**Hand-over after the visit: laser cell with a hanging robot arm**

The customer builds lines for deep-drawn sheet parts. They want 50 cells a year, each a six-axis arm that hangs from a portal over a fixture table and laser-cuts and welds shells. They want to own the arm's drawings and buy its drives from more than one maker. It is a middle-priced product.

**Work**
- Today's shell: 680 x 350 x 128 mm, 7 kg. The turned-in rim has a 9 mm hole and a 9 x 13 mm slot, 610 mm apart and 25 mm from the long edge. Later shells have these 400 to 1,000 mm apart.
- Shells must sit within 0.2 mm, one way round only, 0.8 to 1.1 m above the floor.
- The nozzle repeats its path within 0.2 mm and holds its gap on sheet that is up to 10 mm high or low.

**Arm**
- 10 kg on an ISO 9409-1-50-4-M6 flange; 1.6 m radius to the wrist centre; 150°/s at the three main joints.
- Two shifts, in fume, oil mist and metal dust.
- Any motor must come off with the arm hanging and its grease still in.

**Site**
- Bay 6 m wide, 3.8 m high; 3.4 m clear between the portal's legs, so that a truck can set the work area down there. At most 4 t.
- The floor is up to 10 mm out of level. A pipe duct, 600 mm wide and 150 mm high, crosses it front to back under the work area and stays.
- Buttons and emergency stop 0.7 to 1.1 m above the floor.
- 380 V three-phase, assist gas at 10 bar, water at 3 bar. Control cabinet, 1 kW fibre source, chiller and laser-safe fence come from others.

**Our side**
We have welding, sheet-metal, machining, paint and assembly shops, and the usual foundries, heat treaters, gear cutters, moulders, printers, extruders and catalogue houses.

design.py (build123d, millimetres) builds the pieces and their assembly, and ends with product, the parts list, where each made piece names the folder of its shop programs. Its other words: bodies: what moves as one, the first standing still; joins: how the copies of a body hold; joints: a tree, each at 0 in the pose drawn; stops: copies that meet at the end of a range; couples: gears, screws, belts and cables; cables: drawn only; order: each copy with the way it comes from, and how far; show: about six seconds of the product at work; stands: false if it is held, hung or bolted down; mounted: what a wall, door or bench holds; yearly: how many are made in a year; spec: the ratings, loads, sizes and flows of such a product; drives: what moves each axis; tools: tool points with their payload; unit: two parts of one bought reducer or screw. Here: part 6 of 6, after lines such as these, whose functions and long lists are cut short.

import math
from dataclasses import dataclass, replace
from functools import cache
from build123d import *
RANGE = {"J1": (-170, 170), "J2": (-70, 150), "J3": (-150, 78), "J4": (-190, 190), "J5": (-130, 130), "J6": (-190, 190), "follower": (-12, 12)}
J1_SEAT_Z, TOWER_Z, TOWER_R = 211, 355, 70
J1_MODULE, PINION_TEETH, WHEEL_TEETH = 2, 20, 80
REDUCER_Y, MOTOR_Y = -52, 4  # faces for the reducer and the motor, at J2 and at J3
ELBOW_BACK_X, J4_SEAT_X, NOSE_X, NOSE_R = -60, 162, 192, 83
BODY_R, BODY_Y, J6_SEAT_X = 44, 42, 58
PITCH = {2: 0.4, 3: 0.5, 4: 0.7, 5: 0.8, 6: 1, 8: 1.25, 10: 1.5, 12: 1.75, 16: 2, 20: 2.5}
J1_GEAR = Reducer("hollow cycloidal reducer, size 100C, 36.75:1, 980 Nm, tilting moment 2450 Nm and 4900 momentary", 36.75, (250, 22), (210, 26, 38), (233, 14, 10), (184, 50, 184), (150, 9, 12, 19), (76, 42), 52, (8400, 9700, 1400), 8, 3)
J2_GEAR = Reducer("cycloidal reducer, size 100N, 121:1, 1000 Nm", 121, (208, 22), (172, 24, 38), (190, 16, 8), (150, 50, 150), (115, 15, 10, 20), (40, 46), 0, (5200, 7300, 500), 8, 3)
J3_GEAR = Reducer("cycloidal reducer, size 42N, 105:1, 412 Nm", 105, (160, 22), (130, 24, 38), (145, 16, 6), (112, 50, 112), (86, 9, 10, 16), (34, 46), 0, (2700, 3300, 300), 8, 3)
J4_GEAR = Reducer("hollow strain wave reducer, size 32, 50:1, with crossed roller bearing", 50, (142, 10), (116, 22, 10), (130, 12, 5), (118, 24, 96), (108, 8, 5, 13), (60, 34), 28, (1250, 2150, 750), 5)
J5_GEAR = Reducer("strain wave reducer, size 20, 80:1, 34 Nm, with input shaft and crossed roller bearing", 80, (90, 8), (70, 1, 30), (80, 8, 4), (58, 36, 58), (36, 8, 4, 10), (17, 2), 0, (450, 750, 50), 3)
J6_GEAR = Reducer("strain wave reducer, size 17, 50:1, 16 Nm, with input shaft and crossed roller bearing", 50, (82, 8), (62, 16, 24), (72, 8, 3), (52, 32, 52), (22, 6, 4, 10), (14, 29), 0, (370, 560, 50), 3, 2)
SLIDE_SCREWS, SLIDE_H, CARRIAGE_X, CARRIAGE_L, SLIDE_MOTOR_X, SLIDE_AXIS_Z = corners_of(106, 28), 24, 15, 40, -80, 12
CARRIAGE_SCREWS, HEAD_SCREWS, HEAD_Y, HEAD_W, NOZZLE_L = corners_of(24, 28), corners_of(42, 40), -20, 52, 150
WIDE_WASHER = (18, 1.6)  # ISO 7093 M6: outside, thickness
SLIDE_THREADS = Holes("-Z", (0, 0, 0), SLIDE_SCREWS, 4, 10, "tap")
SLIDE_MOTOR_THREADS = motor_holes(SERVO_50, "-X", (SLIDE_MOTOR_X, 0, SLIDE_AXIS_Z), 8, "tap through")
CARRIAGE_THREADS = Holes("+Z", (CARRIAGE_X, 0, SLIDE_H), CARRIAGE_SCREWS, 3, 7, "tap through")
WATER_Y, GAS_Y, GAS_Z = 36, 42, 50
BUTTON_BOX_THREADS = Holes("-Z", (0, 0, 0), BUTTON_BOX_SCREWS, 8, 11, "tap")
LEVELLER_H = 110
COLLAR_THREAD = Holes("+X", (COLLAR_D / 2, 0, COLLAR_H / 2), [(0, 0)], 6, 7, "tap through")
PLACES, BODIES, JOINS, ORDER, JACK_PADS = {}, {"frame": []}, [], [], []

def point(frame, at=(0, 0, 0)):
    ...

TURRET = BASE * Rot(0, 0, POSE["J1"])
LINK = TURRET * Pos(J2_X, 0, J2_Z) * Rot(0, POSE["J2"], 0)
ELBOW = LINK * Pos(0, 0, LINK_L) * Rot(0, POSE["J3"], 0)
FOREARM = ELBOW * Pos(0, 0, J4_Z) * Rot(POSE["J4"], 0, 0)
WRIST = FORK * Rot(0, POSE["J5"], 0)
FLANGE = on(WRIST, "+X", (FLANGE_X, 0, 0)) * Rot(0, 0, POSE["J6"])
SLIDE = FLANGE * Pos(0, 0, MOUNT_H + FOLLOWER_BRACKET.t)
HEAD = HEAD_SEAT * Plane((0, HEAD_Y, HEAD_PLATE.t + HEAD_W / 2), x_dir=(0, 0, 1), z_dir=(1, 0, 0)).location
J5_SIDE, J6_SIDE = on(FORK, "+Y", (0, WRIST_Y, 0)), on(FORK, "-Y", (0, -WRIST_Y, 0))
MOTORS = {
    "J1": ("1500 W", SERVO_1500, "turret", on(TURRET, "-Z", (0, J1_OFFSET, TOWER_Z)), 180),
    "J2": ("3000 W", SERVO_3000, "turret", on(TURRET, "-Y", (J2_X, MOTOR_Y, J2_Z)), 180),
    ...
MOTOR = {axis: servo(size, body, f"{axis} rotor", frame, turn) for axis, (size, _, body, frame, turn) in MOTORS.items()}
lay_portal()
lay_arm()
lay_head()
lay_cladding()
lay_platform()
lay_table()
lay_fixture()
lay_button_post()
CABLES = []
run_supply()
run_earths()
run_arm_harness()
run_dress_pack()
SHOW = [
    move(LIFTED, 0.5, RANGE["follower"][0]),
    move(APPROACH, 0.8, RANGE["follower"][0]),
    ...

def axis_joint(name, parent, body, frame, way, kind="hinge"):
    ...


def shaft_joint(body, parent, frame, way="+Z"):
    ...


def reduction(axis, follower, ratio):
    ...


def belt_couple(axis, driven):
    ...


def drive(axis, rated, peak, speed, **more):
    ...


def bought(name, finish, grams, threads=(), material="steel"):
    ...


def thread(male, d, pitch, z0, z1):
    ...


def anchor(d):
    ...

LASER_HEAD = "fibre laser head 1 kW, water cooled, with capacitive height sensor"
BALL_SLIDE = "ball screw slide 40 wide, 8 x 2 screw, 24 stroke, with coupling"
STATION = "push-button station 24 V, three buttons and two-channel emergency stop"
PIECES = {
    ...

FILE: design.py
    "Slide rail": bought(BALL_SLIDE, "blackened steel", 620, SLIDE_THREADS.threads() + SLIDE_MOTOR_THREADS.threads()),
    "Slide screw": bought(BALL_SLIDE, "steel", 70),
    "Slide carriage": bought(BALL_SLIDE, "steel", 170, CARRIAGE_THREADS.threads()),
    "Head body": bought(LASER_HEAD, "#e6dcc0 paint", 420, material="aluminium"),
    "Collimator": bought(LASER_HEAD, "#1d2a78 paint", 260, material="aluminium"),
    "Fibre connector": bought(LASER_HEAD, "chrome", 90, material="steel"),
    "Focus unit": bought(LASER_HEAD, "aluminium", 450, material="aluminium"),
    "Ceramic ring": bought(LASER_HEAD, "white plastic", 7, material="ceramic"),
    "Nozzle": bought(LASER_HEAD, "copper", 12, material="copper"),
    "Lens": bought(LASER_HEAD, "clear", 5, material="glass"),
    "Protective window": bought(LASER_HEAD, "clear", 4, material="glass"),
    "Line clamp": bought("rubber cable and hose clamp, six ways", "black rubber", 32, material="rubber EPDM"),
    "Levelling foot": bought("swivel levelling foot 80 with bolt-down hole, M16", "blackened steel", 650, thread(True, 16, PITCH[16], 32, LEVELLER_H)),
    "Rod collar": bought("shaft collar DIN 705 A 20", "zinc steel", 52, COLLAR_THREAD.threads()),
    "Button box": bought(STATION, "#d9d4cc paint", 1900, BUTTON_BOX_THREADS.threads(), "aluminium"),
    "Push button": bought(STATION, "#2f6b3a plastic", 35, material="PA6"),
    "Stop button": bought(STATION, "#c0281e plastic", 60, material="PA6"),
    "Workpiece": {**bought("deep-drawn steel shell, the customer's part", "steel", 6800), "prop": True},
    "Anchor bolt M20": anchor(20),
    "Grout bed": bought("non-shrink cement grout", "#6f7272 paint", 33000, material="concrete"),
    "Anchor bolt M8": anchor(8),
    "Nut M8": {"bought": "ISO4032 M8"},
    "Hanger stud": {"bought": "ROD M12x70"},
    "Nut M12": {"bought": "ISO4032 M12"},
    "Bolt M20x80": {"bought": "ISO4017 M20x80"},
    "Bolt M8x20": {"bought": "ISO4017 M8x20", "finish": "blackened steel"},
    "Nut M20": {"bought": "ISO4032 M20"},
    "Nut M16": {"bought": "ISO4032 M16"},
    "Washer M20": {"bought": "ISO7089 M20"},
    "Washer M16": {"bought": "ISO7089 M16"},
    "Base dowel": {"bought": "ISO2338 12x30"},
    "Flange dowel": {"bought": "ISO2338 6x12"},
    "Dowel 3x8": {"bought": "ISO2338 3x8"},
    "Dowel 4x12": {"bought": "ISO2338 4x12"},
    "Dowel 5x16": {"bought": "ISO2338 5x16"},
    "Dowel 8x16": {"bought": "ISO2338 8x16"},
    "Sunk screw M5x16": {"bought": "ISO10642 M5x16", "finish": "blackened steel"},
    "Button screw M5x8": {"bought": "ISO7380 M5x8", "finish": "blackened steel"},
    "Button screw M5x10": {"bought": "ISO7380 M5x10", "finish": "blackened steel"},
    "Button screw M5x12": {"bought": "ISO7380 M5x12", "finish": "blackened steel"},
    "Cladding screw": bought("button head screw M6 x 12 with captive washer 18", "zinc steel", 7, thread(True, 6, PITCH[6], 0, WIDE_WASHER[1] - 12)),
    "Cap screw M2x12": {"bought": "ISO4762 M2x12", "finish": "blackened steel"},
    "Cap screw M3x8": {"bought": "ISO4762 M3x8", "finish": "blackened steel"},
    "Cap screw M3x12": {"bought": "ISO4762 M3x12", "finish": "blackened steel"},
    "Cap screw M3x16": {"bought": "ISO4762 M3x16", "finish": "blackened steel"},
    "Cap screw M4x12": {"bought": "ISO4762 M4x12", "finish": "blackened steel"},
    "Cap screw M4x16": {"bought": "ISO4762 M4x16", "finish": "blackened steel"},
    "Cap screw M4x35": {"bought": "ISO4762 M4x35", "finish": "blackened steel"},
    "Cap screw M4x40": {"bought": "ISO4762 M4x40", "finish": "blackened steel"},
    "Cap screw M4x60": {"bought": "ISO4762 M4x60", "finish": "blackened steel"},
    "Cap screw M5x16": {"bought": "ISO4762 M5x16", "finish": "blackened steel"},
    "Cap screw M5x20": {"bought": "ISO4762 M5x20", "finish": "blackened steel"},
    "Cap screw M5x25": {"bought": "ISO4762 M5x25", "finish": "blackened steel"},
    "Cap screw M5x30": {"bought": "ISO4762 M5x30", "finish": "blackened steel"},
    "Cap screw M5x50": {"bought": "ISO4762 M5x50", "finish": "blackened steel"},
    "Cap screw M5x60": {"bought": "ISO4762 M5x60", "finish": "blackened steel"},
    "Cap screw M6x10": {"bought": "ISO4762 M6x10", "finish": "blackened steel"},
    "Cap screw M6x12": {"bought": "ISO4762 M6x12", "finish": "blackened steel"},
    "Cap screw M6x14": {"bought": "ISO4762 M6x14", "finish": "blackened steel"},
    "Cap screw M6x16": {"bought": "ISO4762 M6x16", "finish": "blackened steel"},
    "Cap screw M6x20": {"bought": "ISO4762 M6x20", "finish": "blackened steel"},
    "Cap screw M6x35": {"bought": "ISO4762 M6x35", "finish": "blackened steel"},
    "Cap screw M8x16": {"bought": "ISO4762 M8x16", "finish": "blackened steel"},
    "Cap screw M8x20": {"bought": "ISO4762 M8x20", "finish": "blackened steel"},
    "Cap screw M8x25": {"bought": "ISO4762 M8x25", "finish": "blackened steel"},
    "Cap screw M8x35": {"bought": "ISO4762 M8x35", "finish": "blackened steel"},
    "Cap screw M10x35": {"bought": "ISO4762 M10x35", "finish": "blackened steel"},
    "Cap screw M10x40": {"bought": "ISO4762 M10x40", "finish": "blackened steel"},
    "Cap screw M12x30": {"bought": "ISO4762 M12x30", "finish": "blackened steel"},
    "Cap screw M16x50": {"bought": "ISO4762 M16x50", "finish": "blackened steel"},
    "Set screw M4x5": {"bought": "ISO4026 M4x5", "finish": "blackened steel"},
    "Set screw M6x8": {"bought": "ISO4026 M6x8", "finish": "blackened steel"},
    "Set screw M8x8": {"bought": "ISO4026 M8x8", "finish": "blackened steel"},
    "Set screw M10x10": {"bought": "ISO4026 M10x10", "finish": "blackened steel"},
}

product = {
    "name": "Portal laser cell with an inverted six-axis robot",
    "yearly": 50,
    "pieces": {name: piece if "bought" in piece else {"folder": name.lower().replace(" ", "_"), **piece} for name, piece in PIECES.items()},
    "bodies": BODIES,
    "joins": JOINS,
    "joints": [
        axis_joint("J1", "frame", "turret", TURRET * Pos(0, 0, J1_SEAT_Z), "+Z"),
        axis_joint("J2", "turret", "link", LINK * Pos(0, REDUCER_Y, 0), "+Y"),
        axis_joint("J3", "link", "elbow", ELBOW * Pos(0, REDUCER_Y, 0), "+Y"),
        axis_joint("J4", "elbow", "forearm", FOREARM * Pos(J4_SEAT_X, 0, 0), "+X"),
        axis_joint("J5", "forearm", "wrist", WRIST, "+Y"),
        axis_joint("J6", "wrist", "flange", WRIST * Pos(J6_SEAT_X, 0, 0), "+X"),
        axis_joint("follower", "flange", "head", SLIDE * Pos(CARRIAGE_X, 0, SLIDE_AXIS_Z), "+X", "slide"),
        shaft_joint("J1 input", "turret", TURRET * Pos(0, 0, J1_SEAT_Z)),
        shaft_joint("J4 input", "elbow", FOREARM * Pos(J4_SEAT_X, 0, 0), "+X"),
        shaft_joint("J5 input", "forearm", J5_SIDE),
        shaft_joint("J6 input", "wrist", WRIST * Pos(J6_SEAT_X, 0, 0), "+X"),
        shaft_joint("J6 cross shaft", "wrist", J6_SIDE),
        *(shaft_joint(f"{axis} rotor", body, frame) for axis, (_, _, body, frame, _) in MOTORS.items()),
    ],
    "stops": [{"joint": "follower", "at": end, "between": ["Slide carriage-1", "Slide rail-1"]} for end in RANGE["follower"]],
    "couples": [
        reduction("J1", "J1 input", -J1_GEAR.ratio),
        {"follows": "J1 rotor", "drive": "J1 input", "ratio": WHEEL_TEETH / PINION_TEETH, "between": ["J1 pinion-1", "J1 wheel-1"]},
        reduction("J2", "J2 rotor", -J2_GEAR.ratio),
        reduction("J3", "J3 rotor", J3_GEAR.ratio),
        reduction("J4", "J4 input", -J4_GEAR.ratio),
        belt_couple("J4", "J4 input"),
        reduction("J5", "J5 input", -J5_GEAR.ratio),
        belt_couple("J5", "J5 input"),
        reduction("J6", "J6 input", -J6_GEAR.ratio),
        {"follows": "J6 cross shaft", "drive": "J6 input", "ratio": -1, "between": ["Mitre gear-1", "Mitre gear-2"]},
        belt_couple("J6", "J6 cross shaft"),  # the J6 motor also turns with J5, degree for degree; that share is left out
        {"follows": "follower rotor", "drive": "follower", "ratio": -180, "between": ["Slide screw-1", "Slide carriage-1"], "unit": True},
    ],
    # Motor torque x ratio x 0.7 to 0.8, or the reducer's rating where that is less.
    # J4: 1.64 Nm after the belt, less 0.95 of drag in the sealed reducer, x 50, less 3 for the lip seal.
    "drives": [
        drive("J1", 490, 1200, 180),
        drive("J2", 920, 2400, 180),
        drive("J3", 400, 1000, 205),
        drive("J4", 30, 90, 430),
        drive("J5", 34, 74, 430),
        drive("J6", 16, 34, 630, **{"with": "J5"}),
        drive("follower", 300, 600, 100),
    ],
    # The wrist is rated for 10 kg, of which the head and its follower, drawn here, take about 4.
    "tools": [{"on": "Tool flange-1", "at": point(FLANGE), "payload_kg": 10}],
    # The cabinet (380 V three-phase, 25 A) with its breakers, drivers, safety relay, laser source and chiller is left out.
    # Rails: 540 V DC bus, 30 A, from its rectifier; 280 V DC bus, 10 A, from its transformer; 24 V, 10 A, for brakes and switches;
    #   5 V, 0.2 A from each driver to its encoder; 3.6 V, 0.2 mA, from the battery board to the arm's six encoders.
    # Power cable and M40 socket: driver J2 (9 A, 23 A for 3 s) and the leading earth on the four 30 A pins, which take 6 mm2;
    #   drivers J1 and J3 (4.5 A, 12 A), J4 (2.8 A, 8.5 A), J5 and J6 (1.6 A, 5 A) and a 24 V output for each brake on 27 of the 13 A pins.
    #   J1 and J2 have leads of their own; the power trunk and the link's conduit feed J3, J4 and the wrist harness for J5 and J6.
    # Signal cable and M30 socket: each driver's encoder input (4 pins) and thermal input (2 pins), by the thinner lead beside each power lead.
    # Dress pack: follower driver (2 A peak, 24 V brake) with its encoder and thermal inputs and a backup cell of its own; height sensor to the
    #   follower's controller; collision switch and the fibre's break loop to the safety relay; fibre, assist gas, water out and back.
    # Earth: from the cabinet to the portal's lug and the fixture's; in the power cable to the base's lug and to each motor's frame.
    # Button post: three 24 V inputs, and two stop channels to the safety relay, whose contactors cut all drivers, brakes and the laser.
    "cables": CABLES,
    "order": ORDER,
    "show": SHOW,
    "stands": False,
    "mounted": [name for name in BODIES["frame"] if name.startswith(("Grout bed", "Leg pad", "Anchor bolt"))] + JACK_PADS + ["Post plate-1"],
    "spec": {
        "grams": 3130000,
        "size": [5260, None, None],
        "volts": 380,
        "mates": [["Tool flange-1", "PCD 50"]],
        "flows": [
            {"of": "air", "bar": 10, "in": point(HEAD, (0, GAS_Y - 2, GAS_Z)), "out": point(HEAD, (0, 0, NOZZLE_L - 2)), "bore": 1.5},
            {"of": "water", "bar": 3, "in": point(HEAD, (0, WATER_Y - 8, 0)), "out": point(HEAD, (0, 8 - WATER_Y, 0)), "bore": 3},
        ],
    },
}
